We need a low base on four mecanum wheels that an integrator can fit out for one customer's research lab. They will bolt their own scanner, arm or test rig on top. It has to drive in any direction and turn on the spot between benches. Figure on 40 a year, middle-priced: nobody wants a toy, and nobody will pay for an industrial truck. It carries 120 kg, roughly centred, at half a metre a second or better. Keep it within 550 mm wide and 660 mm long, with the deck no higher than 210 mm and the mass under 55 kg, so that two people can lift it.

The floors are indoors, dry and level, but not flat. With the load on, all four wheels must stay on the floor when one of them stands 10 mm out of plane, or the steering goes. It runs on 24 V with about 310 W of rated drive power, and should last two hours of ordinary driving. A stop button has to halt it within 0.3 m from full speed with the load on, even with the supply gone, and releasing the button must not start anything. The integrator's plates take M6 bolts in two rows 220 mm apart, four to a row at 137.5 mm pitch. They also want a free place inside for a small computer with a 58 by 49 mm hole pattern.

We're a small machine shop. At this volume I'll pay for one simple mould and no casting tools, and one fitter has to build each unit with hand tools.

---

**What the brief asks of the machine**

With the machine at an estimated 48 kg, the laden total is 168 kg, or 412 N a wheel. If it rocks onto two diagonal wheels, each takes 168 × 9.81 / 2 = 820 N. That is the structural load case. Allowing 50 N for rolling, a start at 0.5 m/s² needs 168 × 0.5 + 50 = 134 N.

**Keeping four wheels on the floor**

1. *Four sprung arms.* A rigid box with one wheel 10 mm out of plane carries nearly all its weight on two wheels, and mecanum steering needs all four. A rocking axle would also follow the floor, but it turns the support into a triangle, which an off-centre 120 kg tips sooner. So each wheel has its own arm, 161 mm long, pivoting near the middle of the box.

2. *Springs against a central web.* A horn above each pivot presses a coil spring at a 50 mm lever. At 292 N/mm, the rate at the wheel is 292 × (50/161)² = 28 N/mm. One wheel 10 mm high moves each spring by about 2.5 mm at the wheel, so the load changes by 70 N out of 412 N. Travel is 7°, of which the payload takes 3.4°. A polyamide screw is the lower stop and a rubber block under the deck the upper.

3. *Pivots held on both sides.* The wheel stands 69 mm outboard of the pivot's middle, and the floor contact, which runs along each slanted roller, goes up to 32 mm further out. The roll moment is 820 N × 101 mm plus 146 N of sideways push × 110 mm, or 99 N·m. A pin held in one 9.5 mm plate would see over 10 kN from that. Two panels 45 mm apart bring the worst panel load, spring force included, to about 2.6 kN. The pin is 12 mm 42CrMo4: 2.6 kN × 13 mm gives 200 MPa.

**Fitting the drive into the width**

4. *Gearhead reaching into the wheel.* The gearhead passes through the arm and more than 20 mm into the wheel, where a drum with a 76 mm bore surrounds the bearings. The motor ends then stop 50 mm from the centre line, and an 80 mm board frame stands between opposed motors. With the gearhead wholly inboard, each motor would move in by 42.5 mm and leave 15 mm between them. A bought wheel would need the same open middle, so we make our own.

5. *Motor and ratio.* A 60 W, 3,000 rpm brushed motor gives 0.19 N·m at 3.2 A. Through 49:1 at 80% that is 7.4 N·m, or 73 N a wheel and 290 N in all, against 134 N needed. At the 6 A current limit it is 14.8 N·m, or 146 N a wheel. Speed is 61 rpm × 203 mm × π = 0.65 m/s.

6. *Bearings in the wheel's middle plane.* Two 6004 bearings straddle it, so they take the wheel load and not the gearhead. The wandering contact and the sideways push tip the wheel with 820 N × 32 mm + 146 N × 101.5 mm = 41 N·m. Over an 18 mm span that adds 2.3 kN to half the 820 N rocking load: 2.7 kN on one bearing, against a static rating of about 5 kN.

7. *Keyed and clamped hub.* Peak torque puts 14.8 N·m / 6 mm = 2,470 N on a key face of 1.5 × 10 mm, or 165 MPa. That reverses with every change of direction, so the hub is steel. Its clamp screw also lies in a notch of the axle, so a slack hub cannot slide off.

**A wheel that rolls without bumping**

8. *Eight rollers at 45°.* Each is 45 mm at the middle and 102 mm long, with a profile radius of 182 mm. At the change from one roller to the next, contact is 182 × sin 22.5° × sin 45° = 49 mm from the middle, inside the 51 mm half length. The wheel's radius there is 101.4 mm against 101.5 mm. Neighbouring treads pass 1.9 mm apart, so rollers 3 mm thicker would foul.

9. *Polyurethane on a crowned aluminium core.* This uses the one mould. Spacers, inner rings and a steel sleeve fill the gap between the wheel's ears, so the axle nuts clamp a solid stack and do not bend the ears.

**The box and what it holds**

10. *Plates on panels and posts.* Deck and bottom plate are 4.76 mm 5052, held 125 mm apart by four panels and six posts. A welded frame would need straightening before the pivots could line up; here two dowels place each panel. The deck has eight 6.6 mm holes on the integrator's pattern.

11. *Lead-acid batteries.* Two 12 V, 12 Ah blocks give 288 Wh. A lithium pack would save mass, but the estimated 48 kg is already under the 55 kg allowed, and the pack needs protection electronics.

12. *Boards at the ends.* Each frame has two places of 58 × 49 mm. Two drivers and a controller fill three; the upper front one is free.

13. *A stop that needs no supply.* The stop button cuts the contactor and the drivers' logic. The contactor's back contact lays 0.68 ohm across the motor rail, and the turning motors brake into it. A separate start button must be pressed to run again.

**Making, at 40 a year**

- Deck, bottom plate, web and arms: laser-cut, then drilled, tapped or bored.
- Panels: milled 6061, because they carry the pivot bores.
- Posts: sawn T-slot profile, faced and tapped.
- Housings, axles, hubs, drums, discs, bosses, pins, roller cores, roller axles and spacers: turned. In housings and hubs the coaxial bores are cut in one chucking.
- Wheel side plates: turned, then index-milled for the roller ears, in two hands.
- Frames, tray and strap: laser-cut and bent 1.9 mm sheet.
- Treads: moulded on their cores. Springs: coiled, with the ends ground flat.
- Bought: gearmotors with encoders, bearings, bushes, batteries, contactor, resistor, switches and connectors.

**Cables**

Motor and encoder leads arch from each motor to the board at its own end, with slack for 7° of arm travel. The bus cable and supply pair run the length of the box in clips on one inner panel.

**Assembly and service**

1. Build the rollers, then the wheels round their drums.
2. Fit bearings and axle in each housing; join housing, arm and gearmotor with six long screws; add the hub.
3. Set panels and webs on the dowels. Slide in the arms with the springs slack and screw in the pins from outside. The lower stop screws then lift the arms and preload each spring by about 220 N.
4. Add posts, frames, power parts, batteries, switch panel and wiring.
5. Screw on the deck, then the wheels, like hands on each diagonal.

To change a gearmotor, unplug its leads, take off the wheel, the corner post and the stop screw, draw the pin, and slide the arm out at the end. At the rear the switch panel comes off too. The post's two deck screws must be within reach, so equipment should leave the corners open.

**Check against the brief**

- Payload 120 kg: to be tested. At 820 N a wheel the pivot pin sees 200 MPa, against a yield of at least 650 MPa for quenched and tempered 42CrMo4, and a wheel bearing 2.7 kN against 5 kN. At peak torque the key face sees 165 MPa, against about 300 MPa for the C45 hub. The centre disc bends at every turn of the wheel and still has to be worked out for fatigue.
- Speed 0.5 m/s: 0.65 m/s at rated motor speed; to be tested laden.
- Width 550, length 660: met, 497 and 593 mm.
- Deck height 210: met, 188 mm unladen.
- Mass 55 kg: estimated 48 kg; to be weighed.
- One wheel 10 mm out of plane: met laden, with about 340 N left on the lightest wheel when the load is centred. Each 10 mm off centre, both along and across, takes about 30 N more.
- 24 V, 310 W: met, 4 × 3.2 A × 24 V = 307 W.
- Two hours: to be tested. Level driving takes 50 N × 0.65 m/s = 33 W at the floor.
- Stop within 0.3 m: estimated 0.2 m; to be tested.
- No start on release: to be tested; the circuit waits for the start button.
- M6 pattern and computer place: met. The wheels stand 15 mm above the empty deck, and more when laden, so a plate that reaches over them needs spacers.
- Middle price: not costed; parts and shop hours must be priced for 40 a year.
- Any direction, turning on the spot: the roller hands and four separate drives allow it, within a 774 mm circle; to be tested laden.
- One mould, no casting tools: met, only the treads are moulded, all in one shape, and nothing is cast.
- One fitter, hand tools: not shown. Bearings, bushes, dowels and clinch nuts are pressed in, so the buyer must say whether a bench press counts.

**Weak spots that remain**

- There is no holding brake. On a 10° slope it creeps, laden, at 0.3 m/s, so it belongs on level floors; a ramp on its way would call for motor brakes.
- Empty, the arms rest on their lower stops, and a wheel can lift on a bad floor.
- The springs have no dampers.
- When the machine rocks onto two wheels, a roller's end bearing sees up to 820 N, close to its static rating of about 0.9 kN. Shock comes on top: it must be worked out before release, and a stronger bearing fitted if the sum passes the rating.
- The box is open at both ends and keeps out neither water nor much dust.
- Equipment that hides the stop button needs its own, wired in series.

design.py (build123d, millimetres) builds the pieces and their assembly, and ends with product, the parts list, where each made piece names the folder of its shop programs. Its other words: bodies: what moves as one, the first standing still; joins: how the copies of a body hold; joints: a tree, each at 0 in the pose drawn; stops: copies that meet at the end of a range; couples: gears, screws, belts and cables; rolls: how it runs on the floor; springs: their two ends; cables: drawn only; order: each copy with the way it comes from, and how far; show: about six seconds of the product at work; along: threaded on before the wire is fixed; carries: the load of its use; yearly: how many are made in a year; spec: the ratings, loads, sizes and flows of such a product; drives: what moves each axis; tools: tool points with their payload. Part 1 of 3:

FILE: design.py
"""Four-wheel mecanum research rover, 120 kg class: a box of plates and posts on four sprung arms, each with a gearmotor that reaches into its wheel."""

from math import cos, radians, sin, sqrt, tan

from build123d import *


# ---------------------------------------------------------------- stock and threads
SHEET, PLATE, SLAB = 1.9, 4.76, 9.53
BEND_R = 1.9
PITCH = {2.5: 0.45, 3: 0.5, 4: 0.7, 5: 0.8, 6: 1}
CLEAR = {2.5: 2.7, 3: 3.4, 4: 4.5, 5: 5.5, 6: 6.6}
SINK = {3: 6.72, 5: 11.2}  # ISO 10642 heads
CLINCH = {3: (4.2, 0.9, 6.3, 1.5), 6: (8.7, 0.9, 11, 4)}  # self-clinching nuts: shank, its length, body, its height
STUD_RELIEF_D, STUD_RELIEF = 4.7, 2  # behind an M6 thread
LEAD, EDGE_BREAK, HOLE_BREAK = 0.5, 0.3, 0.2  # chamfers: to lead in, on the edges that a hand grips, and at the mouths of open holes

# ---------------------------------------------------------------- box
CLEARANCE, POST_L = 53, 125
FLOOR_Z = CLEARANCE + PLATE
DECK_Z = FLOOR_Z + POST_L
MID_Z = FLOOR_Z + POST_L / 2
DECK_L, DECK_W, DECK_R = 504, 262, 3
BULGE_L, BULGE = 178, 25  # the wide middle, with 45 degree shoulders
SLOT_PITCH, SLOT_W, SLOT_LIP, SLOT_INSIDE, SLOT_DEPTH, POST_CORE = 20, 6, 2, 12, 6, 4.2  # 20 series T-slot profile
POST_X, POST_Y, CENTRE_POST_X = 241, 107, 173
BOX_SCREW_L, BOX_THREAD = 16, 14
OUTER_Y, OUTER_L = 149, 118
INNER_Y, INNER_L, INNER_SCREW_X = 94.5, 312, 147
FORK = OUTER_Y - INNER_Y - SLAB  # the gap between the two panels of a side
FORK_Y = (OUTER_Y + INNER_Y) / 2
TAB_L, TAB_Z, TAB_PLAY, DOGBONE = 27, 36, 0.4, 3
WEB_H = 110
WEB_PLAY = 0.2  # the web is narrower than the gap, so that both panels go onto their dowels; the pivot pins draw this play shut
PANEL_DOWEL_X, PANEL_DOWEL_HOLE = 50, 13  # two dowels, placed from the face that meets the web, set each panel on the bottom plate, so that the pivot bores line up
PEEP_D, PEEP_IN = 4, 8
PINHOLE_D, PINHOLE_X, PINHOLE_IN = 2.5, 39.5, 3.5
USER_PITCH, USER_Y = 137.5, 110  # for the M6 bolts of the user's equipment

# ---------------------------------------------------------------- wheel
WHEEL_D, WHEEL_W, WHEEL_X, WHEEL_Y = 203, 103, 195, 191
AXLE_Z = WHEEL_D / 2
ROLLERS, SLANT = 8, 45
ROLLER_D, ROLLER_L, CROWN_R, ROLLER_EDGE = 45, 102, 182, 1  # neighbouring treads pass 1.9 apart
ROLLER_R = (WHEEL_D - ROLLER_D) / 2  # wheel axis to roller axis
CORE_END_D = 22.5
CORE_D, CORE_BORE, SLEEVE_D, SLEEVE_BORE = 34, 14, 11.11, 8.2
B698 = (8, 19, 6, 11.5)  # bore, outside, width, inner ring
CORE_SEAT = B698[1] - 0.015  # N7
ROD_D, STUD_L = 7.94, 9.8
SPACER_D, SPACER_NOSE_D, SPACER_NOSE, SPACER_BORE = 17, 11, 0.8, 8.1
LOCK_WASHER = (6.1, 11.8, 1.6)  # DIN 127
RIM_D, RIM_T, RIM_CHAMFER = 192, 18, 2
RIM_Z = WHEEL_W / 2 - RIM_T
EAR_IN, EAR_OUT = 53.5, 62  # the two faces of an ear, along the roller from its middle
SPACER_L = EAR_IN - ROLLER_L / 2  # spacers, inner rings and sleeve fill the gap between the ears: the nuts clamp one solid stack, at 3 N m
ROD_END = EAR_OUT - 0.3  # the shoulder stays inside the ear, so that the spring washer bears on the ear
NOTCH_SIDE, NOTCH_X, RAMP = 17, 69, 30
NOTCH_Y, NOTCH_Z = (EAR_IN - NOTCH_SIDE) / sqrt(2), (EAR_IN + NOTCH_SIDE) / sqrt(2)
POCKET, POCKET_R = 8, 5
DISC_D, DISC_T, RECESS = 114, 5, 4
DISC_PLAY = 0.06
BOLT_PCD, BOLT_SPREAD, HUB_PCD = 98, 18.5, 21
DOWEL_D, DOWEL_L, DOWEL_HOLE = 4, 16, 9
DOWEL_TIGHT, DOWEL_FREE = DOWEL_D - 0.02, DOWEL_D + 0.02  # reamed: tight in drum and bottom plate, free in side plates and panels
RIM_BORE, SPIGOT_L, SPIGOT_PLAY = 82, 4, 0.05
DRUM_D, DRUM_WAIST_D, DRUM_WAIST_L, DRUM_BORE, DRUM_THREAD = 108, 103, 32, 76, 13
DISC_Y = WHEEL_Y + WHEEL_W / 2 - RECESS

# ---------------------------------------------------------------- swing arm, about its pivot
PIVOT_X, PIVOT_RISE = 34, 8
PIVOT_Z = AXLE_Z + PIVOT_RISE
ARM_Y = 130  # outer face
MOUNT_Y = ARM_Y - SLAB
ARM_L = WHEEL_X - PIVOT_X
ARM_TOP, ARM_SLOPE, HORN_TOP, HORN_BACK = 48.5, 16, 60, 36
DROOP_AT, DROOP_L = (190, 124), 8  # a polyamide M6 screw from below; with it out, the arm sinks until its spring is slack
ARM_BOTTOM = PIVOT_Z - CLEARANCE - DROOP_L  # unladen, the spring holds the arm on that screw's tip
ARM_REACH, ARM_CORNER, HORN_X = 195.5, 5, 22
BUMP = 7  # degrees
BUMP_AT, BUMP_PAD = (185, 124), (70, 13, 12)  # rubber of 70 Shore A under the deck; a blow of 2 kN squeezes it by a third
BOSS_D, BOSS_L, BOSS_FLANGE_D, BOSS_FLANGE_T, BOSS_PCD, BOSS_PLAY = 26, 40.2, 56, 5, 48, 0.04
BUSH = (12, 16, 20, 20, 2)  # ISO 2795 bore, outside, length, flange, its thickness
BUSH_PRESS = 0.03
PIN_PLAY, PIN_SEAT, PIN_SHORT, PIN_STUD, PIN_NECK_D, PIN_NECK = 0.04, 5, 0.6, 10.5, 11.4, 4
PIN_HEAD_D, PIN_LAND, PIN_KEY, PIN_SOCKET = 16, 0.2, 5, 4  # countersunk, with a hexagon socket
PIN_SINK_D = PIN_HEAD_D + 2 * PIN_LAND
PIN_L = SLAB + FORK + PIN_SEAT - PIN_SHORT  # its head and its nut draw both panels onto the web
SPRING_Z, SPRING_D, SPRING_WIRE, SPRING_COILS, SPRING_FREE = 50, 33, 6.35, 3, 46  # 292 N/mm; the payload takes 3.4 of the 7 degrees, and 290 N more a wheel the rest
SEAT_T, SEAT_NOSE_D, SEAT_NOSE, SEAT_TAPER, SEAT_STEM_D, SEAT_STEM, STEM_PRESS = 3, 19.9, 12, 3, 6, 4.5, 0.03  # the nose carries the spring until the arm is in
SPRING_L = PIVOT_X + HORN_X - SLAB / 2 - 2 * SEAT_T

# ---------------------------------------------------------------- drive, along the wheel axis from the arm's inner face
RATIO, MOTOR_RPM = 49, 3000
GEAR_D, GEAR_L, GEAR_PLAY, GEAR_FLANGE_T, TIE_PCD, TIES = 52, 42.5, 0.05, 8, 61, 6
MOTOR_D, CAN_D, CAN_L, BELL_RIM, BELL_L = 68, 66, 29.5, 7, 33
BELL_Z = -GEAR_FLANGE_T - CAN_L - BELL_L
BELL_FLAT, BELL_WINDOW, BELL_WINDOW_L = 24, 33, 19
ENCODER = (40, 30, 17)
HOUSING_D = 70
BARREL_L, GEAR_BORE_L, NOSE_D, LIP_D, LIP_T = 39, 35, 52, 37, 2.5
B6004 = (20, 42, 12, 27)
BEARING_Y, COLLAR_D, COLLAR_L = 176, 25, 6
HUB_Y = BEARING_Y + 2 * B6004[2] + COLLAR_L
CLIP = (44.5, 1.75, 1.85, 36.5)  # DIN 472 for 42: groove, thickness, groove width, inside
AXLE_Y, STEP_Y, SOCKET_L, SOCKET_KEY_L, CHIP_ROOM_D, CHIP_ROOM = 170, 222, 23, 17, 16.4, 4
AXLE_END_Y, STUB_D = 248.5, 12
SEAT_PRESS, SLIP = 0.01, 0.02  # k6 in the bearings, g6 in the hub
KEY_W, KEY_L, KEY_SHAFT, KEY_HUB = 4, 14, 2.5, 1.8  # DIN 6885 for a 12 shaft
HUB_D, HUB_NOSE_D, HUB_NOSE, HUB_THREAD, HUB_SLIT = 44, 26, 3.5, 9, 1.6
CLAMP_Y, CLAMP_X, CLAMP_SEAT, CLAMP_HEAD_D, CLAMP_NOTCH_D = 216.5, 11.5, 10, 11, 6.35  # an M6 screw draws the slit hub shut, at 10 N m, and lies in a notch of the axle
KEY_ANGLE = 45

# ---------------------------------------------------------------- boards and power
FRAME_X, FRAME_W, FRAME_FLANGE = 224.5, 80, 20
FRAME_WINDOW_W, FRAME_WINDOWS, FRAME_LUG, FRAME_LUG_R = 64, ((12, 62), (66, 118.5)), 3.5, 2.5
FRAME_SLITS, FRAME_SLIT_W, FRAME_SLIT_PITCH, FRAME_SLIT_Y, FRAME_SLIT_H = 6, 1.4, 3, 29, 5
HEAD_X, FLANGE_Y = 217.5, 27.5  # the screws through the deck
FOOT_X = 212.5  # the screws through the bottom plate
BOARD_W, BOARD_H, BOARD_T, BOARD_R, BOARD_HOLES = 65, 56, 1.6, 3, (58, 49)  # Raspberry Pi hole pattern
BOARD_Z, STANDOFF, STANDOFF_STUD, STANDOFF_THREAD = (34.5, 93.5), 6, 6, 4
VH, XH = (3.96, 3.96, 8.5, 9.4, 10.5, 1.14, 1.7), (2.5, 4.9, 5.75, 7, 7.5, 0.64, 0.95)  # JST series: pitch, length beyond the pins, width, height, plug's height, pin, its hole
CONNECTOR = {"bus": (VH, 4), "motor": (VH, 2), "encoder": (XH, 6), "loom": (VH, 6)}  # series and ways: each circuit has a plug of its own size
SOCKET_WALL, SOCKET_FLOOR, XT_PITCH, XT_HOLE, PIN_TAIL, PLUG_GRIP = 0.8, 2, 5, 1.8, 3, 0.04
ENCODER_AT, MOTOR_AT, BUS_AT = [(-11, 22.5), (9, 22.5)], [(-10.5, 12), (13.5, 12)], [(-17, -22), (0, -22), (17, -22)]
POWER_AT = (26, 12)  # on the back
LINK_AT, LOOM_AT, USB_AT, RADIO_AT, COAX_AT = [(-15, -22), (15, -22)], (0, -11.5), (27, 13), (0, 16), (6, 23)  # controller
BATTERY, BATTERY_GAP, TERMINAL_AT = (98, 151, 95), 0.5, (25, 62)  # 12 V 12 Ah
TRAY_PLAY, TRAY_LIP, STRAP_W, STRAP_FOOT, STRAP_SCREW = 0.5, 15, 40, 20, (111, 10)
PAD_X, PAD_L, PAD_T, PAD_SQUEEZE = 75, 40, 10, 3.4  # they press on batteries from 93 to 96 high
LINK_FUSE, LINK_FUSE_Y = (30, 14, 12), 8  # on the strap, in the lead between the batteries
BAY_L, BAY_W = 2 * BATTERY[0] + BATTERY_GAP + 2 * TRAY_PLAY, BATTERY[1] + 2 * TRAY_PLAY
STRAP_H = BATTERY[2] + PAD_T - PAD_SQUEEZE
BATTERY_Z = FLOOR_Z + SHEET
RELAY_AT, RELAY_SPAN, BLOCK_AT, BLOCK_SPAN, BLOCK_PITCH = (140, -52), 38, (140, 45), 56, 11
RESISTOR_AT, RESISTOR, RESISTOR_SPAN, RESISTOR_FOOT, RESISTOR_LUG = (-138, -46), (29, 49, 15), (21.4, 39.7), 1.8, 34  # aluminium-clad, 50 W
SWITCH_Z, SWITCH_W, SWITCH_H, SWITCH_T = 164, 214, 36, 3.04
WINDOW_AT, WINDOW = (24, 3), (24, 22)  # before the USB socket and the two keys of the controller
SWITCH_SCREW = (POST_Y - SLOT_PITCH / 2, 10)
STOP_AT, STOP_D, ROCKER_AT, ROCKER_HOLE, JACK_AT, JACK_D = (74, 0), 16, (-74.5, -8), (19.8, 12.9), (-74.5, 9.5), 8
FUSE_AT, FUSE_D, FUSE_L, BRANCH_AT, BRANCH_D, BRANCH_L = (-51, 0), 14, 36, (50, -9), 12, 24  # the holders of the main and the branch fuse
START_AT, START_D, START_L, ANTENNA_AT, ANTENNA_D, ANTENNA_L, ANTENNA_STUD = (50, 9), 12, 15, (-8, 6), 8, 28, 9
CLIP_X, CLIP_Z, CLIP_BASE, CLIP_AXIS, CLIP_BORE = 90, (9, 114), 16, 4.5, 5.6  # cable clips on the inner panels
END_X = POST_X + SLOT_PITCH / 2

# ---------------------------------------------------------------- patterns
SIDES = (-1, 1)
CORNERS = [(i, j) for j in SIDES for i in SIDES]
WHEEL_TURN = dict(zip(CORNERS, (65, 13, 145, 34)))
BOX_SCREWS = [(i * x, j * y) for x, y in [(PIVOT_X, OUTER_Y), (PIVOT_X, INNER_Y), (INNER_SCREW_X, INNER_Y), (CENTRE_POST_X, SLOT_PITCH / 2),
                                          (POST_X, POST_Y - SLOT_PITCH / 2), (POST_X, POST_Y + SLOT_PITCH / 2)] for i, j in CORNERS]
USER_HOLES = [((k - 1.5) * USER_PITCH, j * USER_Y) for j in SIDES for k in range(4)]
HEAD_HOLES = [(i * HEAD_X, j * FLANGE_Y) for i, j in CORNERS]
STRAP_HOLES = [(i * STRAP_SCREW[0], j * STRAP_SCREW[1]) for i, j in CORNERS]
FOOT_HOLES = [(i * FOOT_X, j * FLANGE_Y) for i, j in CORNERS]
POWER_HOLES = [(x, y + j * span / 2) for (x, y), span in ((RELAY_AT, RELAY_SPAN), (BLOCK_AT, BLOCK_SPAN)) for j in SIDES]
RESISTOR_FEET = [(s * RESISTOR_SPAN[0] / 2, s * RESISTOR_SPAN[1] / 2) for s in SIDES]
RESISTOR_HOLES = [(RESISTOR_AT[0] + x, RESISTOR_AT[1] + y) for x, y in RESISTOR_FEET]
PANEL_DOWELS = [(i * PANEL_DOWEL_X, j * y) for y in (OUTER_Y, INNER_Y) for i, j in CORNERS]
DROOP_HOLES = [(i * DROOP_AT[0], j * DROOP_AT[1]) for i, j in CORNERS]
BOARD_SCREWS = [(i * BOARD_HOLES[0] / 2, j * BOARD_HOLES[1] / 2) for i, j in CORNERS]
FRAME_HOLES = [(u, z + v) for z in BOARD_Z for u, v in BOARD_SCREWS]
SWITCH_HOLES = [(i * SWITCH_SCREW[0], j * SWITCH_SCREW[1]) for i, j in CORNERS]


def circle_of(pcd, angles):
    return [(pcd / 2 * cos(radians(a)), pcd / 2 * sin(radians(a))) for a in angles]


BOLT_HOLES = circle_of(BOLT_PCD, [a + s * BOLT_SPREAD for a in range(0, 360, 90) for s in SIDES])
DOWEL_HOLES = circle_of(BOLT_PCD, (0, 180))
HUB_HOLES = circle_of(HUB_PCD, range(0, 360, 90))
BOSS_HOLES = circle_of(BOSS_PCD, range(0, 360, 90))
TIE_HOLES = circle_of(TIE_PCD, range(30, 360, 360 // TIES))
TAB_SLOTS = [(0, s * TAB_Z) for s in SIDES]
DOGBONES = [(i * (SLAB + TAB_PLAY) / 2, z + j * (TAB_L + TAB_PLAY) / 2) for _, z in TAB_SLOTS for i, j in CORNERS]
PIVOT_HOLES = [(i * PIVOT_X, PIVOT_Z - MID_Z) for i in SIDES]
PEEP_HOLES = [(i * PIVOT_X, j * (POST_L / 2 - PEEP_IN)) for i, j in CORNERS]
PINHOLES = [(i * PINHOLE_X, j * (POST_L / 2 - PINHOLE_IN)) for i, j in CORNERS]
UP = (Align.CENTER, Align.CENTER, Align.MIN)
DOWN = (Align.CENTER, Align.CENTER, Align.MAX)


# ---------------------------------------------------------------- features
def turned(points):
    """A solid of revolution about z, through (diameter, z) points."""
    with BuildPart() as part:
        with BuildSketch(Plane.XZ):
            Polygon(*[(d / 2, z) for d, z in points], align=None)
        revolve(axis=Axis.Z)
    return part.part


def core_of(d):
    """Tap drill of a metric coarse thread."""
    return round(d - PITCH[d], 2)


def drilled_depth(d, thread):
    return round(thread + 3 * PITCH[d], 1)


def tapped(d, thread):
    """A blind tapped hole down from z = 0, with its run-out and drill point."""
    core, depth = core_of(d), drilled_depth(d, thread)
    return turned([(0, 0), (0, -depth - 0.3 * core), (core, -depth), (core, -thread), (d, -thread), (d, 0)])


def blind(d, depth):
    """A blind drilled hole down from z = 0."""
    return turned([(0, 0), (0, -depth - 0.3 * d), (d, -depth), (d, 0)])


def holes(points, d):
    """A sketch of round holes."""
    with BuildSketch() as sketch:
        with Locations(*points):
            Circle(d / 2)
    return sketch.sketch


def sag(length, radius):
    return radius - sqrt(radius**2 - length**2 / 4)


# ---------------------------------------------------------------- box
def deck_outline():
    x, y, a = DECK_L / 2, DECK_W / 2, BULGE_L / 2
    half = [(x, -y), (x, y), (a + BULGE, y), (a, y + BULGE), (-a, y + BULGE), (-a - BULGE, y)]
    with BuildSketch() as outline:
        Polygon(*half, *[(-u, -v) for u, v in half], align=None)
        fillet(outline.vertices(), DECK_R)
    return outline.sketch


def box_plate():
    with BuildPart() as plate:
        extrude(deck_outline(), amount=PLATE)
        chamfer(plate.edges().filter_by(Plane.XY), EDGE_BREAK)
    return plate.part


def make_deck():
    with BuildPart() as deck:
        add(box_plate())
        for points, d in ((BOX_SCREWS, 5), (HEAD_HOLES, 3)):
            with Locations(*[(x, y, PLATE) for x, y in points]):
                CounterSinkHole(CLEAR[d] / 2, SINK[d] / 2, counter_sink_angle=90)
        with Locations(*[Pos(x, y, z) * Rot(turn, 0, 0) for x, y in USER_HOLES for z, turn in ((PLATE, 0), (0, 180))]):
            CounterSinkHole(CLEAR[6] / 2, CLEAR[6] / 2 + HOLE_BREAK, counter_sink_angle=90)
    return deck.part


def make_bottom_plate():
    with BuildPart() as plate:
        add(box_plate())
        for points, d in ((BOX_SCREWS, CLEAR[5]), (FOOT_HOLES, CLEAR[3]), (DROOP_HOLES, 6)):
            with Locations(*points):
                Hole(d / 2)
        for points, d in ((PANEL_DOWELS, DOWEL_TIGHT), (STRAP_HOLES + POWER_HOLES, 4), (RESISTOR_HOLES, 3)):
            with Locations(*[Pos(x, y) * Rot(180, 0, 0) for x, y in points]):  # no head covers their mouths below
                CounterSinkHole(d / 2, d / 2 + HOLE_BREAK, counter_sink_angle=90)
    return plate.part


def post_section():
    """20 x 40 T-slot profile: six slots, two screw cores and a void between them."""
    face, mouth, inside = SLOT_PITCH / 2, SLOT_W / 2, SLOT_INSIDE / 2
    lip, floor = face - SLOT_LIP, face - SLOT_DEPTH
    slot = [(face, mouth), (lip, mouth), (lip, inside), (lip - 1, inside), (floor, floor - 1)]
    void = [(floor - 1, face - floor), (lip - 1.5, 2.5), (lip, 2.5)]
    with BuildSketch() as section:
        RectangleRounded(SLOT_PITCH, 2 * SLOT_PITCH, 1)
        with Locations(*[Pos(0, j * face) * Rot(0, 0, a) for j in SIDES for a in (0, 90 * j, 180)]):
            Polygon(*slot, *[(u, -v) for u, v in slot[::-1]], align=None, mode=Mode.SUBTRACT)
        side = [(u, -v) for u, v in void] + void[::-1]
        Polygon(*side, *[(-u, -v) for u, v in side], align=None, mode=Mode.SUBTRACT)
        with GridLocations(0, SLOT_PITCH, 1, 2):
            Circle(POST_CORE / 2, mode=Mode.SUBTRACT)
    return section.sketch


def make_post():
    with BuildPart() as post:
        extrude(post_section(), amount=POST_L)
        with Locations(*[(0, j * SLOT_PITCH / 2, z) for j in SIDES for z in (BOX_THREAD / 2, POST_L - BOX_THREAD / 2)]):
            Cylinder(5 / 2, BOX_THREAD, mode=Mode.SUBTRACT)
    return post.part


def edge_holes(xs):
    """Where screws enter the top and bottom edges of a panel: (x, side)."""
    return [(i * x, j) for x in xs for i, j in CORNERS]


def panel(length, screw_xs, pivot_d):
    """A side panel about its middle, z outward: two slots for the web, two pivots, tapped edges, two dowel holes below."""
    with BuildPart() as part:
        with BuildSketch():
            Rectangle(length, POST_L)
            with Locations(*TAB_SLOTS):
                Rectangle(SLAB + TAB_PLAY, TAB_L + TAB_PLAY, mode=Mode.SUBTRACT)
            add(holes(DOGBONES, DOGBONE), mode=Mode.SUBTRACT)
            add(holes(PIVOT_HOLES, pivot_d), mode=Mode.SUBTRACT)
        extrude(amount=SLAB / 2, both=True)
        with Locations(*[Pos(x, j * POST_L / 2) * Rot(-90 * j, 0, 0) for x, j in edge_holes(screw_xs)]):
            add(tapped(5, BOX_THREAD), mode=Mode.SUBTRACT)
        with Locations(*[Pos(i * PANEL_DOWEL_X, -POST_L / 2) * Rot(90, 0, 0) for i in SIDES]):
            add(blind(DOWEL_FREE, PANEL_DOWEL_HOLE), mode=Mode.SUBTRACT)
    return part.part


def make_outer_panel():
    with BuildPart() as outer:
        add(panel(OUTER_L, [PIVOT_X], BUSH[0]))
        with Locations(*[(x, y, SLAB / 2) for x, y in PIVOT_HOLES]):
            CounterSinkHole(BUSH[0] / 2, PIN_SINK_D / 2, counter_sink_angle=90)
        with Locations(*PEEP_HOLES):
            Hole(PEEP_D / 2)
        with Locations(*PINHOLES):
            Hole(PINHOLE_D / 2)
    return outer.part


def make_inner_panel():
    with BuildPart() as inner:
        add(panel(INNER_L, [PIVOT_X, INNER_SCREW_X], CLINCH[6][0]))
        with Locations(*[(x, y, SLAB / 2) for x, y in PIVOT_HOLES]):  # seats of the pivot pins
            Cylinder(BUSH[0] / 2, PIN_SEAT, align=DOWN, mode=Mode.SUBTRACT)
            Cone(BUSH[0] / 2, BUSH[0] / 2 + LEAD, LEAD, align=DOWN, mode=Mode.SUBTRACT)
    return inner.part


WEB_SEAT = (ARM_Y - SLAB / 2 - FORK_Y, PIVOT_Z + SPRING_Z - MID_Z)


def web_outline():
    with BuildSketch() as outline:
        with Locations((-WEB_PLAY / 2, 0)):  # it stands on the inner panel
            RectangleRounded(FORK - WEB_PLAY, WEB_H, 2)
        with Locations(*TAB_SLOTS):
            Rectangle(FORK + 2 * SLAB, TAB_L)
    return outline.sketch


def make_spring_web():
    with BuildPart() as web:
        extrude(web_outline(), amount=SLAB / 2, both=True)
        with Locations(WEB_SEAT):
            Hole(SEAT_STEM_D / 2)
    return web.part


# ---------------------------------------------------------------- suspension
ARM_AXLE = (ARM_L, -PIVOT_RISE)
ARM_TIES = [(ARM_L + x, y - PIVOT_RISE) for x, y in TIE_HOLES]
HORN_HOLE = SEAT_STEM + 2


def arm_outline():
    r, slope = BOSS_FLANGE_D / 2, radians(ARM_SLOPE)
    heel = (-r * sin(slope), -r * cos(slope))
    knee = (heel[0] + (ARM_BOTTOM + heel[1]) / tan(slope), -ARM_BOTTOM)
    lift, rise = radians(BUMP), DECK_Z - BUMP_PAD[2] - PIVOT_Z  # behind the wheel the top edge falls, to meet the buffer flat
    brow, run = ((rise - ARM_TOP * cos(lift)) / sin(lift), ARM_TOP), sqrt(ARM_REACH**2 - rise**2)
    low, high = (sqrt(ARM_REACH**2 - ARM_BOTTOM**2), -ARM_BOTTOM), (run * cos(lift) + rise * sin(lift), rise * cos(lift) - run * sin(lift))
    with BuildSketch() as outline:
        with BuildLine():
            Polyline(heel, knee, low)
            ThreePointArc(low, (ARM_REACH, 0), high)
            Polyline(high, brow, (HORN_BACK + HORN_TOP - ARM_TOP, ARM_TOP), (HORN_BACK, HORN_TOP), (HORN_X, HORN_TOP), (HORN_X, r), (0, r))
            ThreePointArc((0, r), (-r, 0), heel)
        make_face()
        fillet(outline.vertices().filter_by(lambda v: v.X > HORN_X + 1 or abs(v.X - HORN_X) + abs(v.Y - r) < 0.01), ARM_CORNER)
    return outline.sketch


def make_swing_arm():
    with BuildPart() as arm:
        with BuildSketch():
            add(arm_outline())
            add(holes([(0, 0)], BOSS_D), mode=Mode.SUBTRACT)
            add(holes(BOSS_HOLES, 4), mode=Mode.SUBTRACT)
            add(holes([ARM_AXLE], GEAR_D), mode=Mode.SUBTRACT)
            add(holes(ARM_TIES, CLEAR[4]), mode=Mode.SUBTRACT)
        extrude(amount=SLAB / 2, both=True)
        chamfer(arm.edges().filter_by(GeomType.CIRCLE).filter_by(lambda e: e.is_closed and e.radius > 10), LEAD)
        with Locations(Pos(HORN_X, SPRING_Z) * Rot(0, -90, 0)):  # for the spring seat
            add(blind(SEAT_STEM_D, HORN_HOLE), mode=Mode.SUBTRACT)
    return arm.part


BOSS_Z = FORK_Y - BOSS_L / 2 - MOUNT_Y, FORK_Y + BOSS_L / 2 - MOUNT_Y


def make_pivot_boss():
    (a, b), d, bore, t = BOSS_Z, BOSS_D - BOSS_PLAY, BUSH[1], BOSS_FLANGE_T
    with BuildPart() as boss:
        add(turned([(bore + 2 * LEAD, a), (d - 2 * LEAD, a), (d, a + LEAD), (d, -t), (BOSS_FLANGE_D, -t), (BOSS_FLANGE_D, 0), (d, 0),
                    (d, b - LEAD), (d - 2 * LEAD, b), (bore + 2 * LEAD, b), (bore, b - LEAD), (bore, a + LEAD)]))
        with Locations(*BOSS_HOLES):
            Hole(CLEAR[4] / 2)
    return boss.part


PIN_PILOT_D, PIN_PILOT = PIN_KEY + 0.1, PIN_SOCKET + 2


def make_pivot_pin():  # it goes in and comes out from the side of the box
    d, tip, thread_end = BUSH[0] - PIN_PLAY, -PIN_L - PIN_STUD, -PIN_L - STUD_RELIEF
    with BuildPart() as pin:
        add(turned([(0, tip), (4.6, tip), (6, tip + 0.7), (6, thread_end), (STUD_RELIEF_D, thread_end), (STUD_RELIEF_D, -PIN_L), (d - 2 * LEAD, -PIN_L), (d, LEAD - PIN_L),
                    (d, -PIN_NECK), (PIN_NECK_D, -PIN_NECK), (PIN_NECK_D, (PIN_NECK_D - PIN_SINK_D) / 2), (PIN_HEAD_D, -PIN_LAND), (PIN_HEAD_D, 0), (0, 0)]))
        add(blind(PIN_PILOT_D, PIN_PILOT), mode=Mode.SUBTRACT)
        with BuildSketch():
            RegularPolygon(PIN_KEY / 2, 6, major_radius=False)
        extrude(amount=-PIN_SOCKET, mode=Mode.SUBTRACT)
    return pin.part


def make_spring():  # its ends are closed and ground flat, so that it sits square and the arm reaches its buffer before the coils meet
    with BuildPart() as spring:
        Cylinder(SPRING_D / 2, SPRING_L, align=UP)
        Hole(SPRING_D / 2 - SPRING_WIRE)
    return spring.part


def make_spring_seat():
    stem, top = SEAT_STEM_D + STEM_PRESS, SEAT_T + SEAT_NOSE
    with BuildPart() as seat:
        add(turned([(0, -SEAT_STEM), (stem - 2 * LEAD, -SEAT_STEM), (stem, LEAD - SEAT_STEM), (stem, 0), (SPRING_D, 0), (SPRING_D, SEAT_T), (SEAT_NOSE_D, SEAT_T),
                    (SEAT_NOSE_D, top - SEAT_TAPER), (SEAT_NOSE_D - SEAT_TAPER, top), (0, top)]))
    return seat.part


def make_bump_buffer():
    with BuildPart() as buffer:
        with BuildSketch():
            RectangleRounded(*BUMP_PAD[:2], 2)
        extrude(amount=BUMP_PAD[2])
    return buffer.part


# ---------------------------------------------------------------- axle and its housing
HOUSING_L = HUB_Y + LIP_T - ARM_Y
GROOVE_Z = BEARING_Y - ARM_Y - CLIP[2]


def make_bearing_housing():
    seat, end = B6004[1], HUB_Y - ARM_Y
    with BuildPart() as housing:
        add(turned([(GEAR_D + 2 * LEAD, 0), (HOUSING_D, 0), (HOUSING_D, BARREL_L), (NOSE_D, BARREL_L), (NOSE_D, HOUSING_L - 1), (NOSE_D - 2, HOUSING_L),
                    (LIP_D, HOUSING_L), (LIP_D, end), (seat, end), (seat, GROOVE_Z + CLIP[2]), (CLIP[0], GROOVE_Z + CLIP[2]), (CLIP[0], GROOVE_Z), (seat, GROOVE_Z),
                    (seat, GEAR_BORE_L + 1), (seat + 2, GEAR_BORE_L), (GEAR_D, GEAR_BORE_L), (GEAR_D, LEAD)]))
        with Locations(*TIE_HOLES):
            Hole(CLEAR[4] / 2)
    return housing.part


AXLE_L, COLLAR_Z, HUB_Z, STEP_Z = AXLE_END_Y - AXLE_Y, BEARING_Y + B6004[2] - AXLE_Y, HUB_Y - AXLE_Y, STEP_Y - AXLE_Y
KEY_Z = DISC_Y - KEY_L - AXLE_Y


def make_wheel_axle():
    seat, slip, stub = B6004[0] + SEAT_PRESS, B6004[0] - SLIP, STUB_D - SLIP
    with BuildPart() as axle:
        add(turned([(0, SOCKET_L + 0.3 * STUB_D), (STUB_D, SOCKET_L), (STUB_D, SOCKET_KEY_L + CHIP_ROOM), (CHIP_ROOM_D, SOCKET_KEY_L + CHIP_ROOM),
                    (CHIP_ROOM_D, SOCKET_KEY_L), (STUB_D, SOCKET_KEY_L), (STUB_D, LEAD), (STUB_D + 2 * LEAD, 0),
                    (seat - 2 * LEAD, 0), (seat, LEAD), (seat, COLLAR_Z), (COLLAR_D, COLLAR_Z), (COLLAR_D, COLLAR_Z + COLLAR_L), (seat, COLLAR_Z + COLLAR_L),
                    (seat, HUB_Z), (slip, HUB_Z), (slip, STEP_Z - LEAD), (slip - 2 * LEAD, STEP_Z), (stub, STEP_Z),
                    (stub, AXLE_L - LEAD), (stub - 2 * LEAD, AXLE_L), (0, AXLE_L)]))
        Box(STUB_D / 2 + KEY_HUB, KEY_W, SOCKET_KEY_L, align=(Align.MIN, Align.CENTER, Align.MIN), mode=Mode.SUBTRACT)
        with BuildSketch(Plane.YZ.offset(STUB_D / 2 - KEY_SHAFT)):  # the keyway runs out through the end
            with Locations((0, AXLE_L)):
                SlotOverall(2 * (AXLE_L - KEY_Z), KEY_W, rotation=90)
        extrude(amount=KEY_W, mode=Mode.SUBTRACT)
        with Locations((-CLAMP_X, 0, CLAMP_Y - AXLE_Y)):  # notch for the clamp screw
            Cylinder(CLAMP_NOTCH_D / 2, seat, rotation=(90, 0, 0), mode=Mode.SUBTRACT)
    return axle.part


HUB_L, HUB_BORE_L = DISC_Y - HUB_Y, STEP_Y + 0.5 - HUB_Y
HUB_TAPS = circle_of(HUB_PCD, range(KEY_ANGLE, 360, 90))


def make_hub():
    bore = B6004[0]
    with BuildPart() as hub:
        add(turned([(bore + 2 * LEAD, 0), (HUB_NOSE_D, 0), (HUB_NOSE_D, HUB_NOSE), (HUB_D, HUB_NOSE), (HUB_D, HUB_L - LEAD), (HUB_D - 2 * LEAD, HUB_L),
                    (STUB_D, HUB_L), (STUB_D, HUB_BORE_L + LEAD), (STUB_D + 2 * LEAD, HUB_BORE_L), (bore, HUB_BORE_L), (bore, LEAD)]))
        Box(STUB_D / 2 + KEY_HUB, KEY_W, HUB_L, align=(Align.MIN, Align.CENTER, Align.MIN), mode=Mode.SUBTRACT)
        with Locations(*[(x, y, HUB_L) for x, y in HUB_TAPS]):
            add(tapped(5, HUB_THREAD), mode=Mode.SUBTRACT)
        Box(HUB_D, HUB_SLIT, HUB_L, align=(Align.MAX, Align.CENTER, Align.MIN), mode=Mode.SUBTRACT)
        with Locations(Pos(-CLAMP_X, 0, CLAMP_Y - HUB_Y) * Rot(-90, 0, 0)):  # the clamp screw: thread, clearance and head
            Cylinder(6 / 2, HUB_D, mode=Mode.SUBTRACT)
            Cylinder(CLEAR[6] / 2, HUB_D, align=UP, mode=Mode.SUBTRACT)
            with Locations((0, 0, CLAMP_SEAT)):
                Cylinder(CLAMP_HEAD_D / 2, HUB_D, align=UP, mode=Mode.SUBTRACT)
    return hub.part


# ---------------------------------------------------------------- wheel, about its middle, z outward
def station(k, hand):
    """Roller k: z along its axle, x away from the wheel axis. Hand 1 winds like a right-hand thread."""
    return Rot(0, 0, k * 360 / ROLLERS) * Pos(ROLLER_R, 0, 0) * Rot(-SLANT * hand, 0, 0)


def notch(hand):
    """Room for a roller's end: the ear's face, a ramp beside the tread, and a 45 degree slope toward the wheel axis."""
    low = NOTCH_Z - RIM_Z + 1
    with BuildPart() as room:
        with BuildSketch(Plane.YZ):
            Polygon((hand * NOTCH_Y, NOTCH_Z), (hand * (NOTCH_Y - low / tan(radians(RAMP))), NOTCH_Z - low), (hand * (NOTCH_Y + low), NOTCH_Z - low), align=None)
        extrude(amount=WHEEL_D / 2, dir=(1, 0, 0))
        split(bisect_by=Plane((NOTCH_X, 0, NOTCH_Z), z_dir=(1, 0, -1)))
    return room.part


def nut_pocket(hand):
    """The axle's hole and the open corner round its nut."""
    size = 5 * POCKET
    with BuildPart() as room:
        with BuildSketch(Plane.XY.offset(EAR_OUT)):
            with Locations((size / 2 - POCKET, hand * (POCKET - size / 2))):
                RectangleRounded(size, size, POCKET_R)
        extrude(amount=size)
        with Locations((0, 0, EAR_IN - 1)):
            Cylinder(B698[0] / 2, 2 * (EAR_OUT - EAR_IN), align=UP)
    return room.part


def side_plate(hand):
    top, c = WHEEL_W / 2, RIM_CHAMFER
    with BuildPart() as plate:
        add(turned([(RIM_BORE + 2 * LEAD, RIM_Z), (RIM_D - 2 * c, RIM_Z), (RIM_D, RIM_Z + c), (RIM_D, top - c), (RIM_D - 2 * c, top), (DISC_D + 2 * LEAD, top),
                    (DISC_D, top - LEAD), (DISC_D, top - RECESS), (RIM_BORE, top - RECESS), (RIM_BORE, RIM_Z + LEAD)]))
        with PolarLocations(0, ROLLERS):
            add(notch(hand), mode=Mode.SUBTRACT)
        with Locations(*[station(k, hand) for k in range(ROLLERS)]):
            add(nut_pocket(hand), mode=Mode.SUBTRACT)
        with Locations(*BOLT_HOLES):
            Hole(CLEAR[5] / 2, depth=WHEEL_W)
        with Locations(*DOWEL_HOLES):
            Hole(DOWEL_FREE / 2, depth=WHEEL_W)
    return plate.part


def make_side_plate_right():
    return side_plate(1)


def make_side_plate_left():
    with BuildPart() as plate:
        add(mirror(side_plate(1), Plane.XZ, mode=Mode.PRIVATE))
    return plate.part


DOWEL_DRILL, DOWEL_DEPTH = DOWEL_D - 0.2, DOWEL_HOLE + 2


def make_drum():
    spigot, end = RIM_BORE - SPIGOT_PLAY, RIM_Z + SPIGOT_L
    half = [(DRUM_D, DRUM_WAIST_L / 2), (DRUM_D, RIM_Z), (spigot, RIM_Z), (spigot, end - LEAD), (spigot - 2 * LEAD, end), (DRUM_BORE, end)]
    with BuildPart() as drum:
        with BuildSketch(Plane.XZ):
            with BuildLine():
                rim = Polyline(*[(d / 2, z) for d, z in half], *[(d / 2, -z) for d, z in half[::-1]])
                ThreePointArc(rim @ 1, (DRUM_WAIST_D / 2, 0), rim @ 0)
            make_face()
        revolve(axis=Axis.Z)
        for face in (Pos(0, 0, RIM_Z), Rot(180, 0, 0) * Pos(0, 0, RIM_Z)):
            with Locations(*[face * Pos(x, y) for x, y in BOLT_HOLES]):
                add(tapped(5, DRUM_THREAD), mode=Mode.SUBTRACT)
            with Locations(*[face * Pos(x, y) for x, y in DOWEL_HOLES]):
                Cylinder(DOWEL_TIGHT / 2, DOWEL_HOLE, align=DOWN, mode=Mode.SUBTRACT)
                add(blind(DOWEL_DRILL, DOWEL_DEPTH), mode=Mode.SUBTRACT)
    return drum.part


def make_centre_disc():
    with BuildPart() as disc:
        Cylinder((DISC_D - DISC_PLAY) / 2, DISC_T, align=UP)
        chamfer(disc.edges().filter_by(GeomType.CIRCLE), LEAD)
        Hole(STUB_D / 2)
        Cone(STUB_D / 2 + LEAD, STUB_D / 2, LEAD, align=UP, mode=Mode.SUBTRACT)  # lead-in
        with Locations(*BOLT_HOLES, *HUB_HOLES):
            Hole(CLEAR[5] / 2)
    return disc.part


def make_roller_core():
    end, seat = ROLLER_L / 2, ROLLER_L / 2 - B698[2]
    half = [(CORE_END_D, end), (CORE_SEAT + 0.6, end), (CORE_SEAT, end - 0.3), (CORE_SEAT, seat), (CORE_BORE, seat)]
    with BuildPart() as core:
        with BuildSketch(Plane.XZ):
            with BuildLine():
                inside = Polyline(*[(d / 2, z) for d, z in half], *[(d / 2, -z) for d, z in half[::-1]])
                ThreePointArc(inside @ 1, (CORE_D / 2, 0), inside @ 0)
            make_face()
        revolve(axis=Axis.Z)
    return core.part


def barrel(hollow):
    """The roller's tread, or the whole room that it and its core take."""
    end, tip, ring = ROLLER_L / 2, ROLLER_D / 2 - sag(ROLLER_L, CROWN_R), CORE_END_D / 2 if hollow else 0
    with BuildPart() as part:
        with BuildSketch(Plane.XZ) as section:
            with BuildLine():
                Line((ring, -end), (tip, -end))
                ThreePointArc((tip, -end), (ROLLER_D / 2, 0), (tip, end))
                Line((tip, end), (ring, end))
                if hollow:
                    ThreePointArc((ring, end), (CORE_D / 2, 0), (ring, -end))
                else:
                    Line((0, end), (0, -end))
            make_face()
            fillet(section.vertices().group_by(Axis.X)[-1], ROLLER_EDGE)
        revolve(axis=Axis.Z)
    return part.part


def make_roller_tread():
    return barrel(True)


def make_roller_axle():
    tip = ROD_END + STUD_L
    half = [(0, tip), (4.6, tip), (6, tip - 0.7), (6, ROD_END + STUD_RELIEF), (STUD_RELIEF_D, ROD_END + STUD_RELIEF), (STUD_RELIEF_D, ROD_END), (ROD_D - 0.6, ROD_END), (ROD_D, ROD_END - 0.3)]
    with BuildPart() as axle:
        add(turned(half + [(d, -z) for d, z in half[::-1]]))
    return axle.part


SLEEVE_L = ROLLER_L - 2 * B698[2]


def make_roller_sleeve():  # of steel, since it takes the nuts' preload between the inner rings
    with BuildPart() as sleeve:
        Cylinder(SLEEVE_D / 2, SLEEVE_L)
        Hole(SLEEVE_BORE / 2)
    return sleeve.part


def make_roller_spacer():
    with BuildPart() as spacer:  # its nose bears on the inner ring only; its rim shields the bearing
        add(turned([(SPACER_BORE, 0), (SPACER_NOSE_D, 0), (SPACER_NOSE_D, SPACER_NOSE), (SPACER_D, SPACER_NOSE), (SPACER_D, SPACER_L - LEAD),
                    (SPACER_D - 2 * LEAD, SPACER_L), (SPACER_BORE, SPACER_L)]))
    return spacer.part


# ---------------------------------------------------------------- sheet metal and boards
def folded(points, width, plane):
    """A strip of sheet along a centre line of square bends, centred on the plane."""
    with BuildPart() as strip:
        with BuildSketch(plane):
            with BuildLine():
                FilletPolyline(*points, radius=BEND_R + SHEET / 2)
            trace(line_width=SHEET)
        extrude(amount=width / 2, both=True)
    return strip.part


SLIT_YS = [j * (FRAME_SLIT_Y + (k - (FRAME_SLITS - 1) / 2) * FRAME_SLIT_PITCH) for j in SIDES for k in range(FRAME_SLITS)]


def frame_windows():
    with BuildSketch() as windows:
        for low, high in FRAME_WINDOWS:
            with Locations((0, (low + high) / 2)):
                Rectangle(FRAME_WINDOW_W, high - low)
        for u, v in FRAME_HOLES:  # a lug round each board screw
            with Locations((u + FRAME_LUG * (1 if u > 0 else -1), v)):
                RectangleRounded(4 * FRAME_LUG, 2 * FRAME_LUG + 0.4, FRAME_LUG_R, mode=Mode.SUBTRACT)
    return windows.sketch


def make_board_frame():
    with BuildPart() as frame:
        low, high = SHEET / 2, POST_L - SHEET / 2
        add(folded([(-FRAME_FLANGE, low), (-SHEET / 2, low), (-SHEET / 2, high), (-FRAME_FLANGE, high)], FRAME_W, Plane.XZ))
        with BuildSketch(Plane.YZ):
            add(frame_windows())
            add(holes(FRAME_HOLES, CLEAR[2.5]))
        extrude(amount=-SHEET, mode=Mode.SUBTRACT)
        with Locations(*[(0, y, 0) for y in SLIT_YS]):  # slits through the bend
            Box(2 * FRAME_SLIT_H, FRAME_SLIT_W, 2 * FRAME_SLIT_H, mode=Mode.SUBTRACT)
        with Locations(*[(x - FRAME_X, j * FLANGE_Y, z) for x, z in ((FOOT_X, low), (HEAD_X, high)) for j in SIDES]):  # for clinch nuts
            Hole(CLINCH[3][0] / 2, depth=SHEET)
    return frame.part


STRAP_L = BAY_L + 2 * SHEET + 2 * STRAP_FOOT


def make_battery_tray():
    y = (BAY_W + SHEET) / 2 + BEND_R
    with BuildPart() as tray:
        add(folded([(-y, TRAY_LIP), (-y, SHEET / 2), (y, SHEET / 2), (y, TRAY_LIP)], BAY_L, Plane.YZ))
        Box(STRAP_L, STRAP_W, SHEET, align=UP)
        with Locations(*STRAP_HOLES):
            Hole(CLEAR[4] / 2)
    return tray.part


def make_battery_strap():
    x, low, high = (BAY_L + SHEET) / 2, SHEET / 2, STRAP_H + SHEET / 2
    with BuildPart() as strap:
        add(folded([(-STRAP_L / 2, low), (-x, low), (-x, high), (x, high), (x, low), (STRAP_L / 2, low)], STRAP_W, Plane.XZ))
        with Locations(*STRAP_HOLES):
            Hole(CLEAR[4] / 2)
    return strap.part


def make_battery_pad():
    with BuildPart() as pad:
        with BuildSketch():
            RectangleRounded(PAD_L, STRAP_W - 4, 3)
        extrude(amount=PAD_T)
    return pad.part


def switch_outline():
    with BuildSketch() as outline:
        Rectangle(SWITCH_W, SWITCH_H)
        with Locations(WINDOW_AT):
            Rectangle(*WINDOW, mode=Mode.SUBTRACT)
        fillet(outline.vertices(), 2)
        add(holes(SWITCH_HOLES, CLEAR[4]), mode=Mode.SUBTRACT)
        for at, d in ((STOP_AT, STOP_D), (START_AT, START_D), (FUSE_AT, FUSE_D), (BRANCH_AT, BRANCH_D), (JACK_AT, JACK_D), (ANTENNA_AT, ANTENNA_D)):
            add(holes([at], d + 0.3), mode=Mode.SUBTRACT)
        with Locations(ROCKER_AT):
            Rectangle(*ROCKER_HOLE, mode=Mode.SUBTRACT)
    return outline.sketch


def make_switch_panel():
    with BuildPart() as part:
        extrude(switch_outline(), amount=SWITCH_T)
    return part.part


def pin_places(kind):
    """Along a connector, from its middle."""
    (pitch, *_), pins = CONNECTOR[kind]
    return [(k - (pins - 1) / 2) * pitch for k in range(pins)]


def bare_board(**sockets):
    with BuildPart() as board:
        with BuildSketch():
            RectangleRounded(BOARD_W, BOARD_H, BOARD_R)
            add(holes(BOARD_SCREWS, CLEAR[2.5]), mode=Mode.SUBTRACT)
            for kind, places in sockets.items():
                add(holes([(u + x, v) for u, v in places for x in pin_places(kind)], CONNECTOR[kind][0][-1]), mode=Mode.SUBTRACT)
        extrude(amount=BOARD_T)
    return board.part


def make_driver_board():
    with BuildPart() as board:
        add(bare_board(encoder=ENCODER_AT, bus=BUS_AT, motor=MOTOR_AT))
        with Locations(*[(POWER_AT[0], POWER_AT[1] + s * XT_PITCH / 2) for s in SIDES]):
            Hole(XT_HOLE / 2)
    return board.part


def make_controller_board():
    return bare_board(bus=LINK_AT, loom=[LOOM_AT])


# ---------------------------------------------------------------- bought: fasteners and bearings
KEYS = {2.5: (2, 1.5), 3: (2.5, 2), 4: (3, 2.5), 5: (4, 3), 6: (5, 4)}  # hexagon sockets of cap screws, and of flat and button heads
CAP_HEAD, BUTTON_HEAD = {2.5: 4.5, 4: 7, 5: 8.5, 6: 10}, {3: 5.7, 4: 7.6, 5: 9.5}


def screw(d, length, head, top, key, depth):
    with BuildPart() as part:
        add(turned([(0, -length), (0.76 * d, -length), (d, 0.12 * d - length), *head, (0, top)]))
        with BuildSketch(Plane.XY.offset(top)):
            RegularPolygon(key / 2, 6, major_radius=False)
        extrude(amount=-depth, mode=Mode.SUBTRACT)
    return part.part


def cap_screw(d, length):  # ISO 4762
    head = CAP_HEAD[d]
    return screw(d, length, [(d, 0), (head, 0), (head, 0.9 * d), (0.9 * head, d)], d, KEYS[d][0], 0.55 * d)


def button_screw(d, length):  # ISO 7380
    head, top = BUTTON_HEAD[d], 0.55 * d
    return screw(d, length, [(d, 0), (head, 0), (head, 0.15 * top), (0.8 * head, 0.6 * top), (0.45 * head, top)], top, KEYS[d][1], 0.6 * top)


def flat_screw(d, length):  # ISO 10642
    return screw(d, length, [(d, (d - SINK[d]) / 2), (SINK[d], 0)], 0, KEYS[d][1], 0.44 * d)


def ring(bore, outside, width):
    return turned([(bore, 0), (outside, 0), (outside, width), (bore, width)])


def hex_nut(d, flats, height):
    with BuildPart() as nut:
        with BuildSketch():
            RegularPolygon(flats / 2, 6, major_radius=False)
            Circle(d / 2, mode=Mode.SUBTRACT)
        extrude(amount=height)
    return nut.part


def make_roller_nut():  # ISO 7040 M6
    with BuildPart() as nut:
        add(hex_nut(6, 10, 5.2))
        add(turned([(6, 5.2), (9.4, 5.2), (8, 7), (6, 7)]))
    return nut.part


def inner_ring(size):
    return ring(size[0], size[3], size[2])


def outer_ring(size):
    _, d, w, inner = size
    return turned([(inner + 0.1, 0), (d - 0.6, 0), (d, 0.3), (d, w - 0.3), (d - 0.6, w), (inner + 0.1, w)])


def make_dowel():  # ISO 2338
    return turned([(0, 0), (DOWEL_D - 0.8, 0), (DOWEL_D, 0.4), (DOWEL_D, DOWEL_L - 0.4), (DOWEL_D - 0.8, DOWEL_L), (0, DOWEL_L)])


def make_pivot_bush():
    bore, d, length, flange, t = BUSH
    return turned([(bore, t), (bore, t - length), (d - 0.6, t - length), (d + BUSH_PRESS, t - length + 0.5), (d + BUSH_PRESS, 0), (flange, 0), (flange, t)])


def make_retaining_ring():  # DIN 472
    with BuildPart() as clip:
        with BuildSketch():
            Circle(CLIP[0] / 2)
            with Locations((0.7, 0)):
                Circle(CLIP[3] / 2 + 1, mode=Mode.SUBTRACT)
            with Locations(*circle_of(CLIP[3], (-23, 23))):
                Circle(2.7)
                Circle(1.25, mode=Mode.SUBTRACT)
            Polygon((0, 0), *circle_of(2 * CLIP[0], (-16, 16)), align=None, mode=Mode.SUBTRACT)
        extrude(amount=CLIP[1])
    return clip.part


def make_key():  # DIN 6885 A
    with BuildPart() as key:
        with BuildSketch(Plane.YZ):
            with Locations((0, KEY_L / 2)):
                SlotOverall(KEY_L, KEY_W, rotation=90)
        extrude(amount=KEY_W)
    return key.part

def make_standoff():
    with BuildPart() as standoff:
        add(hex_nut(2.5, 4.5, STANDOFF))
        Cylinder(2.5 / 2, STANDOFF - STANDOFF_THREAD, align=UP)
        Cylinder(2.5 / 2, STANDOFF_STUD, align=DOWN)
    return standoff.part


def clinch_nut(d):
    shank, length, body, height = CLINCH[d]
    return turned([(d, -length), (shank, -length), (shank, 0), (body, 0), (body, height), (d, height)])


def make_slot_nut():  # for a 6 mm slot; z = 0 is the face of the post
    with BuildPart() as nut:
        with BuildSketch(Plane.XZ):
            side = [(2.85, -0.4), (2.85, -SLOT_LIP), (5.6, -SLOT_LIP), (5.6, -3), (3.2, -5.4)]
            Polygon(*side, *[(-u, v) for u, v in side[::-1]], align=None)
        extrude(amount=5, both=True)
        Hole(4 / 2)
    return nut.part


def make_cable_clip():  # z = 0 is its adhesive face; the cable lies along x
    with BuildPart() as clip:
        with BuildSketch(Plane.YZ):
            with Locations((0, CLIP_AXIS)):
                Circle(CLIP_BORE / 2 + 1)
                Rectangle(4, CLIP_AXIS, align=(Align.CENTER, Align.MAX))
                Circle(CLIP_BORE / 2, mode=Mode.SUBTRACT)
                Rectangle(CLIP_BORE - 2, CLIP_BORE, align=(Align.CENTER, Align.MIN), mode=Mode.SUBTRACT)
        extrude(amount=4, both=True)
        with BuildSketch():
            RectangleRounded(CLIP_BASE, CLIP_BASE, 2)
        extrude(amount=1.5)
    return clip.part


# ---------------------------------------------------------------- bought: the gearmotor, with z = 0 at its flange
MOTOR_SHAFT_D, ARMATURE_D, SUN_D = 8, 48, 11
CAN_Z = -GEAR_FLANGE_T - CAN_L
GEAR_SHAFT_Z = AXLE_Y - MOUNT_Y
ENCODER_Z = BELL_Z + BELL_WINDOW_L - ENCODER[2] / 2
LEAD_Z, LEAD_Y = BELL_Z + BELL_WINDOW_L + 3.5, (-5, -9)


def make_motor_can():
    return turned([(ARMATURE_D + 1.5, CAN_Z), (CAN_D, CAN_Z), (CAN_D, -GEAR_FLANGE_T), (MOTOR_SHAFT_D + 0.04, -GEAR_FLANGE_T), (MOTOR_SHAFT_D + 0.04, -GEAR_FLANGE_T - 2), (ARMATURE_D + 1.5, -GEAR_FLANGE_T - 2)])


def make_motor_bell():
    with BuildPart() as bell:
        add(turned([(MOTOR_SHAFT_D + 0.04, BELL_Z), (CAN_D, BELL_Z), (CAN_D, CAN_Z - BELL_RIM), (MOTOR_D, CAN_Z - BELL_RIM), (MOTOR_D, CAN_Z),
                    (40, CAN_Z), (40, CAN_Z - 10), (MOTOR_SHAFT_D + 0.04, CAN_Z - 10)]))
        with Locations((BELL_FLAT, 0, BELL_Z)):
            Box(MOTOR_D, MOTOR_D, BELL_L - BELL_RIM, align=(Align.MIN, Align.CENTER, Align.MIN), mode=Mode.SUBTRACT)
            Box(ENCODER[0] + 2, BELL_WINDOW, BELL_WINDOW_L, align=(Align.MAX, Align.CENTER, Align.MIN), mode=Mode.SUBTRACT)
        with Locations((BELL_FLAT, sum(LEAD_Y) / 2, LEAD_Z)):  # where the leads come out
            Box(4, 10, 4.5, mode=Mode.SUBTRACT)
    return bell.part


def make_motor_rotor():
    d = MOTOR_SHAFT_D
    return turned([(0, BELL_Z + 4), (d, BELL_Z + 4), (d, CAN_Z - 8), (20, CAN_Z - 8), (20, CAN_Z + 1), (ARMATURE_D, CAN_Z + 1), (ARMATURE_D, -GEAR_FLANGE_T - 4),
                   (d, -GEAR_FLANGE_T - 4), (d, 0), (SUN_D, 0), (SUN_D, 18), (0, 18)])


def make_encoder():
    with BuildPart() as encoder:
        with Locations((BELL_FLAT, 0, ENCODER_Z)):
            Box(*ENCODER, align=(Align.MAX, Align.CENTER, Align.CENTER))
            Box(6, 11, 4, mode=Mode.SUBTRACT)
        with Locations((0, 0, BELL_Z + 3)):
            Cylinder(MOTOR_SHAFT_D / 2 + 0.5, BELL_WINDOW_L, align=UP, mode=Mode.SUBTRACT)
    return encoder.part


def make_encoder_plug():
    with BuildPart() as plug:
        with Locations((BELL_FLAT, 0, ENCODER_Z)):
            Box(6, 11 + PLUG_GRIP, 4)
            Box(4, 12.5, 5.5, align=(Align.MIN, Align.CENTER, Align.CENTER))
    return plug.part


def make_gearhead_case():
    d = GEAR_D - GEAR_PLAY
    with BuildPart() as case:
        add(turned([(14, -GEAR_FLANGE_T), (MOTOR_D, -GEAR_FLANGE_T), (MOTOR_D, 0), (d, 0), (d, GEAR_L - LEAD), (d - 2 * LEAD, GEAR_L), (32, GEAR_L), (32, GEAR_L + 2),
                    (15.04, GEAR_L + 2), (15.04, 33), (44, 33), (44, 1), (14, 1)]))
        with Locations(*TIE_HOLES):
            Hole(4 / 2)
    return case.part


def make_gearhead_output():
    d, end = STUB_D - SLIP, GEAR_SHAFT_Z + SOCKET_KEY_L + 1
    with BuildPart() as output:
        add(turned([(0, 18.02), (SUN_D + 0.04, 18.02), (SUN_D + 0.04, 1.02), (43, 1.02), (43, 32.98), (15, 32.98), (15, GEAR_L + 3), (d, GEAR_L + 3), (d, end - LEAD), (d - 2 * LEAD, end), (0, end)]))
        with Locations((STUB_D / 2 - KEY_SHAFT, 0, GEAR_SHAFT_Z + 1)):
            add(make_key())
    return output.part


# ---------------------------------------------------------------- bought: electrics
def socket(kind):
    """An XH header is a box with a slot for the plug's key; a VH header has bare pins and one wall, on which the plug latches."""
    series, pins = CONNECTOR[kind]
    pitch, ends, width, height, _, pin, _ = series
    length = (pins - 1) * pitch + ends
    with BuildPart() as part:
        Box(length, width, SOCKET_FLOOR, align=UP)
        if series == VH:
            with Locations((0, (SOCKET_WALL - width) / 2)):
                Box(length - ends / 2, SOCKET_WALL, height, align=UP)
        else:
            Box(length, width, height, align=UP)
            with Locations((0, 0, SOCKET_FLOOR)):
                Box(length - 2 * SOCKET_WALL, width - 2 * SOCKET_WALL, height, align=UP, mode=Mode.SUBTRACT)
                with Locations((0, -width / 2)):
                    Box(2, 2 * SOCKET_WALL + 0.2, height, align=UP, mode=Mode.SUBTRACT)
        with Locations((0, 0, -PIN_TAIL)), GridLocations(pitch, 0, pins, 1):
            Box(pin, pin, PIN_TAIL + height - 0.5, align=UP)
    return part.part


def plug(kind):
    series, pins = CONNECTOR[kind]
    pitch, ends, width, socket_height, height, pin, _ = series
    length = (pins - 1) * pitch + ends
    with BuildPart() as part:
        if series == VH:
            Box(length, width - 2 * SOCKET_WALL, height, align=UP)
            with Locations((0, SOCKET_WALL - width / 2, socket_height - SOCKET_FLOOR)):  # the latch, over the wall
                Box(length / 2, 2 * SOCKET_WALL, height + SOCKET_FLOOR - socket_height, align=UP)
        else:
            Box(length - 2 * SOCKET_WALL + PLUG_GRIP, width - 2 * SOCKET_WALL, height, align=UP)
            with Locations((0, SOCKET_WALL - width / 2)):  # the key
                Box(1.8, 2 * SOCKET_WALL, height, align=UP)
        with GridLocations(pitch, 0, pins, 1):
            Box(pin - PLUG_GRIP, pin - PLUG_GRIP, socket_height - SOCKET_FLOOR, align=UP, mode=Mode.SUBTRACT)
    return part.part


def make_power_socket():  # XT30
    with BuildPart() as part:
        Box(10.2, 5.2, 9, align=UP)
        with Locations((0, 0, 3)):
            Box(9, 4, 9, align=UP, mode=Mode.SUBTRACT)
        with GridLocations(XT_PITCH, 0, 2, 1):
            Cylinder(XT_HOLE / 2 - 0.1, PIN_TAIL, align=DOWN)
    return part.part


def make_power_plug():
    with BuildPart() as part:
        Box(9 + PLUG_GRIP, 4, 6, align=UP)
        with Locations((0, 0, 6)):
            Box(10.2, 5.2, 6, align=UP)
    return part.part


def make_battery():
    with BuildPart() as battery:
        with BuildSketch():
            RectangleRounded(*BATTERY[:2], 3)
        extrude(amount=BATTERY[2])
        with Locations(*[(i * TERMINAL_AT[0], TERMINAL_AT[1], BATTERY[2]) for i in SIDES]):  # 6.3 mm tabs
            Box(6.3, 2, 4, align=UP)
            with Locations((0, -4, 3.2)):
                Box(6.3, 8, 0.8, align=UP)
    return battery.part


RELAY_TABS = {"87": (0, -9), "87a": (0, 0), "30": (0, 9), "85": (-9, 0), "86": (9, 0)}
RELAY_H, BLOCK_H = 38, 14


def make_contactor():
    with BuildPart() as relay:
        with BuildSketch():
            RectangleRounded(16, RELAY_SPAN + 10, 4)
            add(holes([(0, j * RELAY_SPAN / 2) for j in SIDES], CLEAR[4]), mode=Mode.SUBTRACT)
        extrude(amount=4)
        Box(28, 28, RELAY_H - 11, align=UP)
        with Locations(*RELAY_TABS.values()):
            Box(6.3, 0.8, RELAY_H, align=UP)
    return relay.part


def make_terminal_block():
    with BuildPart() as block:
        with BuildSketch():
            RectangleRounded(22, BLOCK_SPAN + 10, 2)
            add(holes([(0, j * BLOCK_SPAN / 2) for j in SIDES], CLEAR[4]), mode=Mode.SUBTRACT)
        extrude(amount=4)
        Box(22, 4 * BLOCK_PITCH, BLOCK_H - 3, align=UP)
        with GridLocations(0, BLOCK_PITCH, 1, 5):  # barriers
            Box(22, 1.5, BLOCK_H + 3, align=UP)
        with GridLocations(BLOCK_PITCH, BLOCK_PITCH, 2, 4):  # terminal screws
            Cylinder(3.5, BLOCK_H, align=UP)
    return block.part
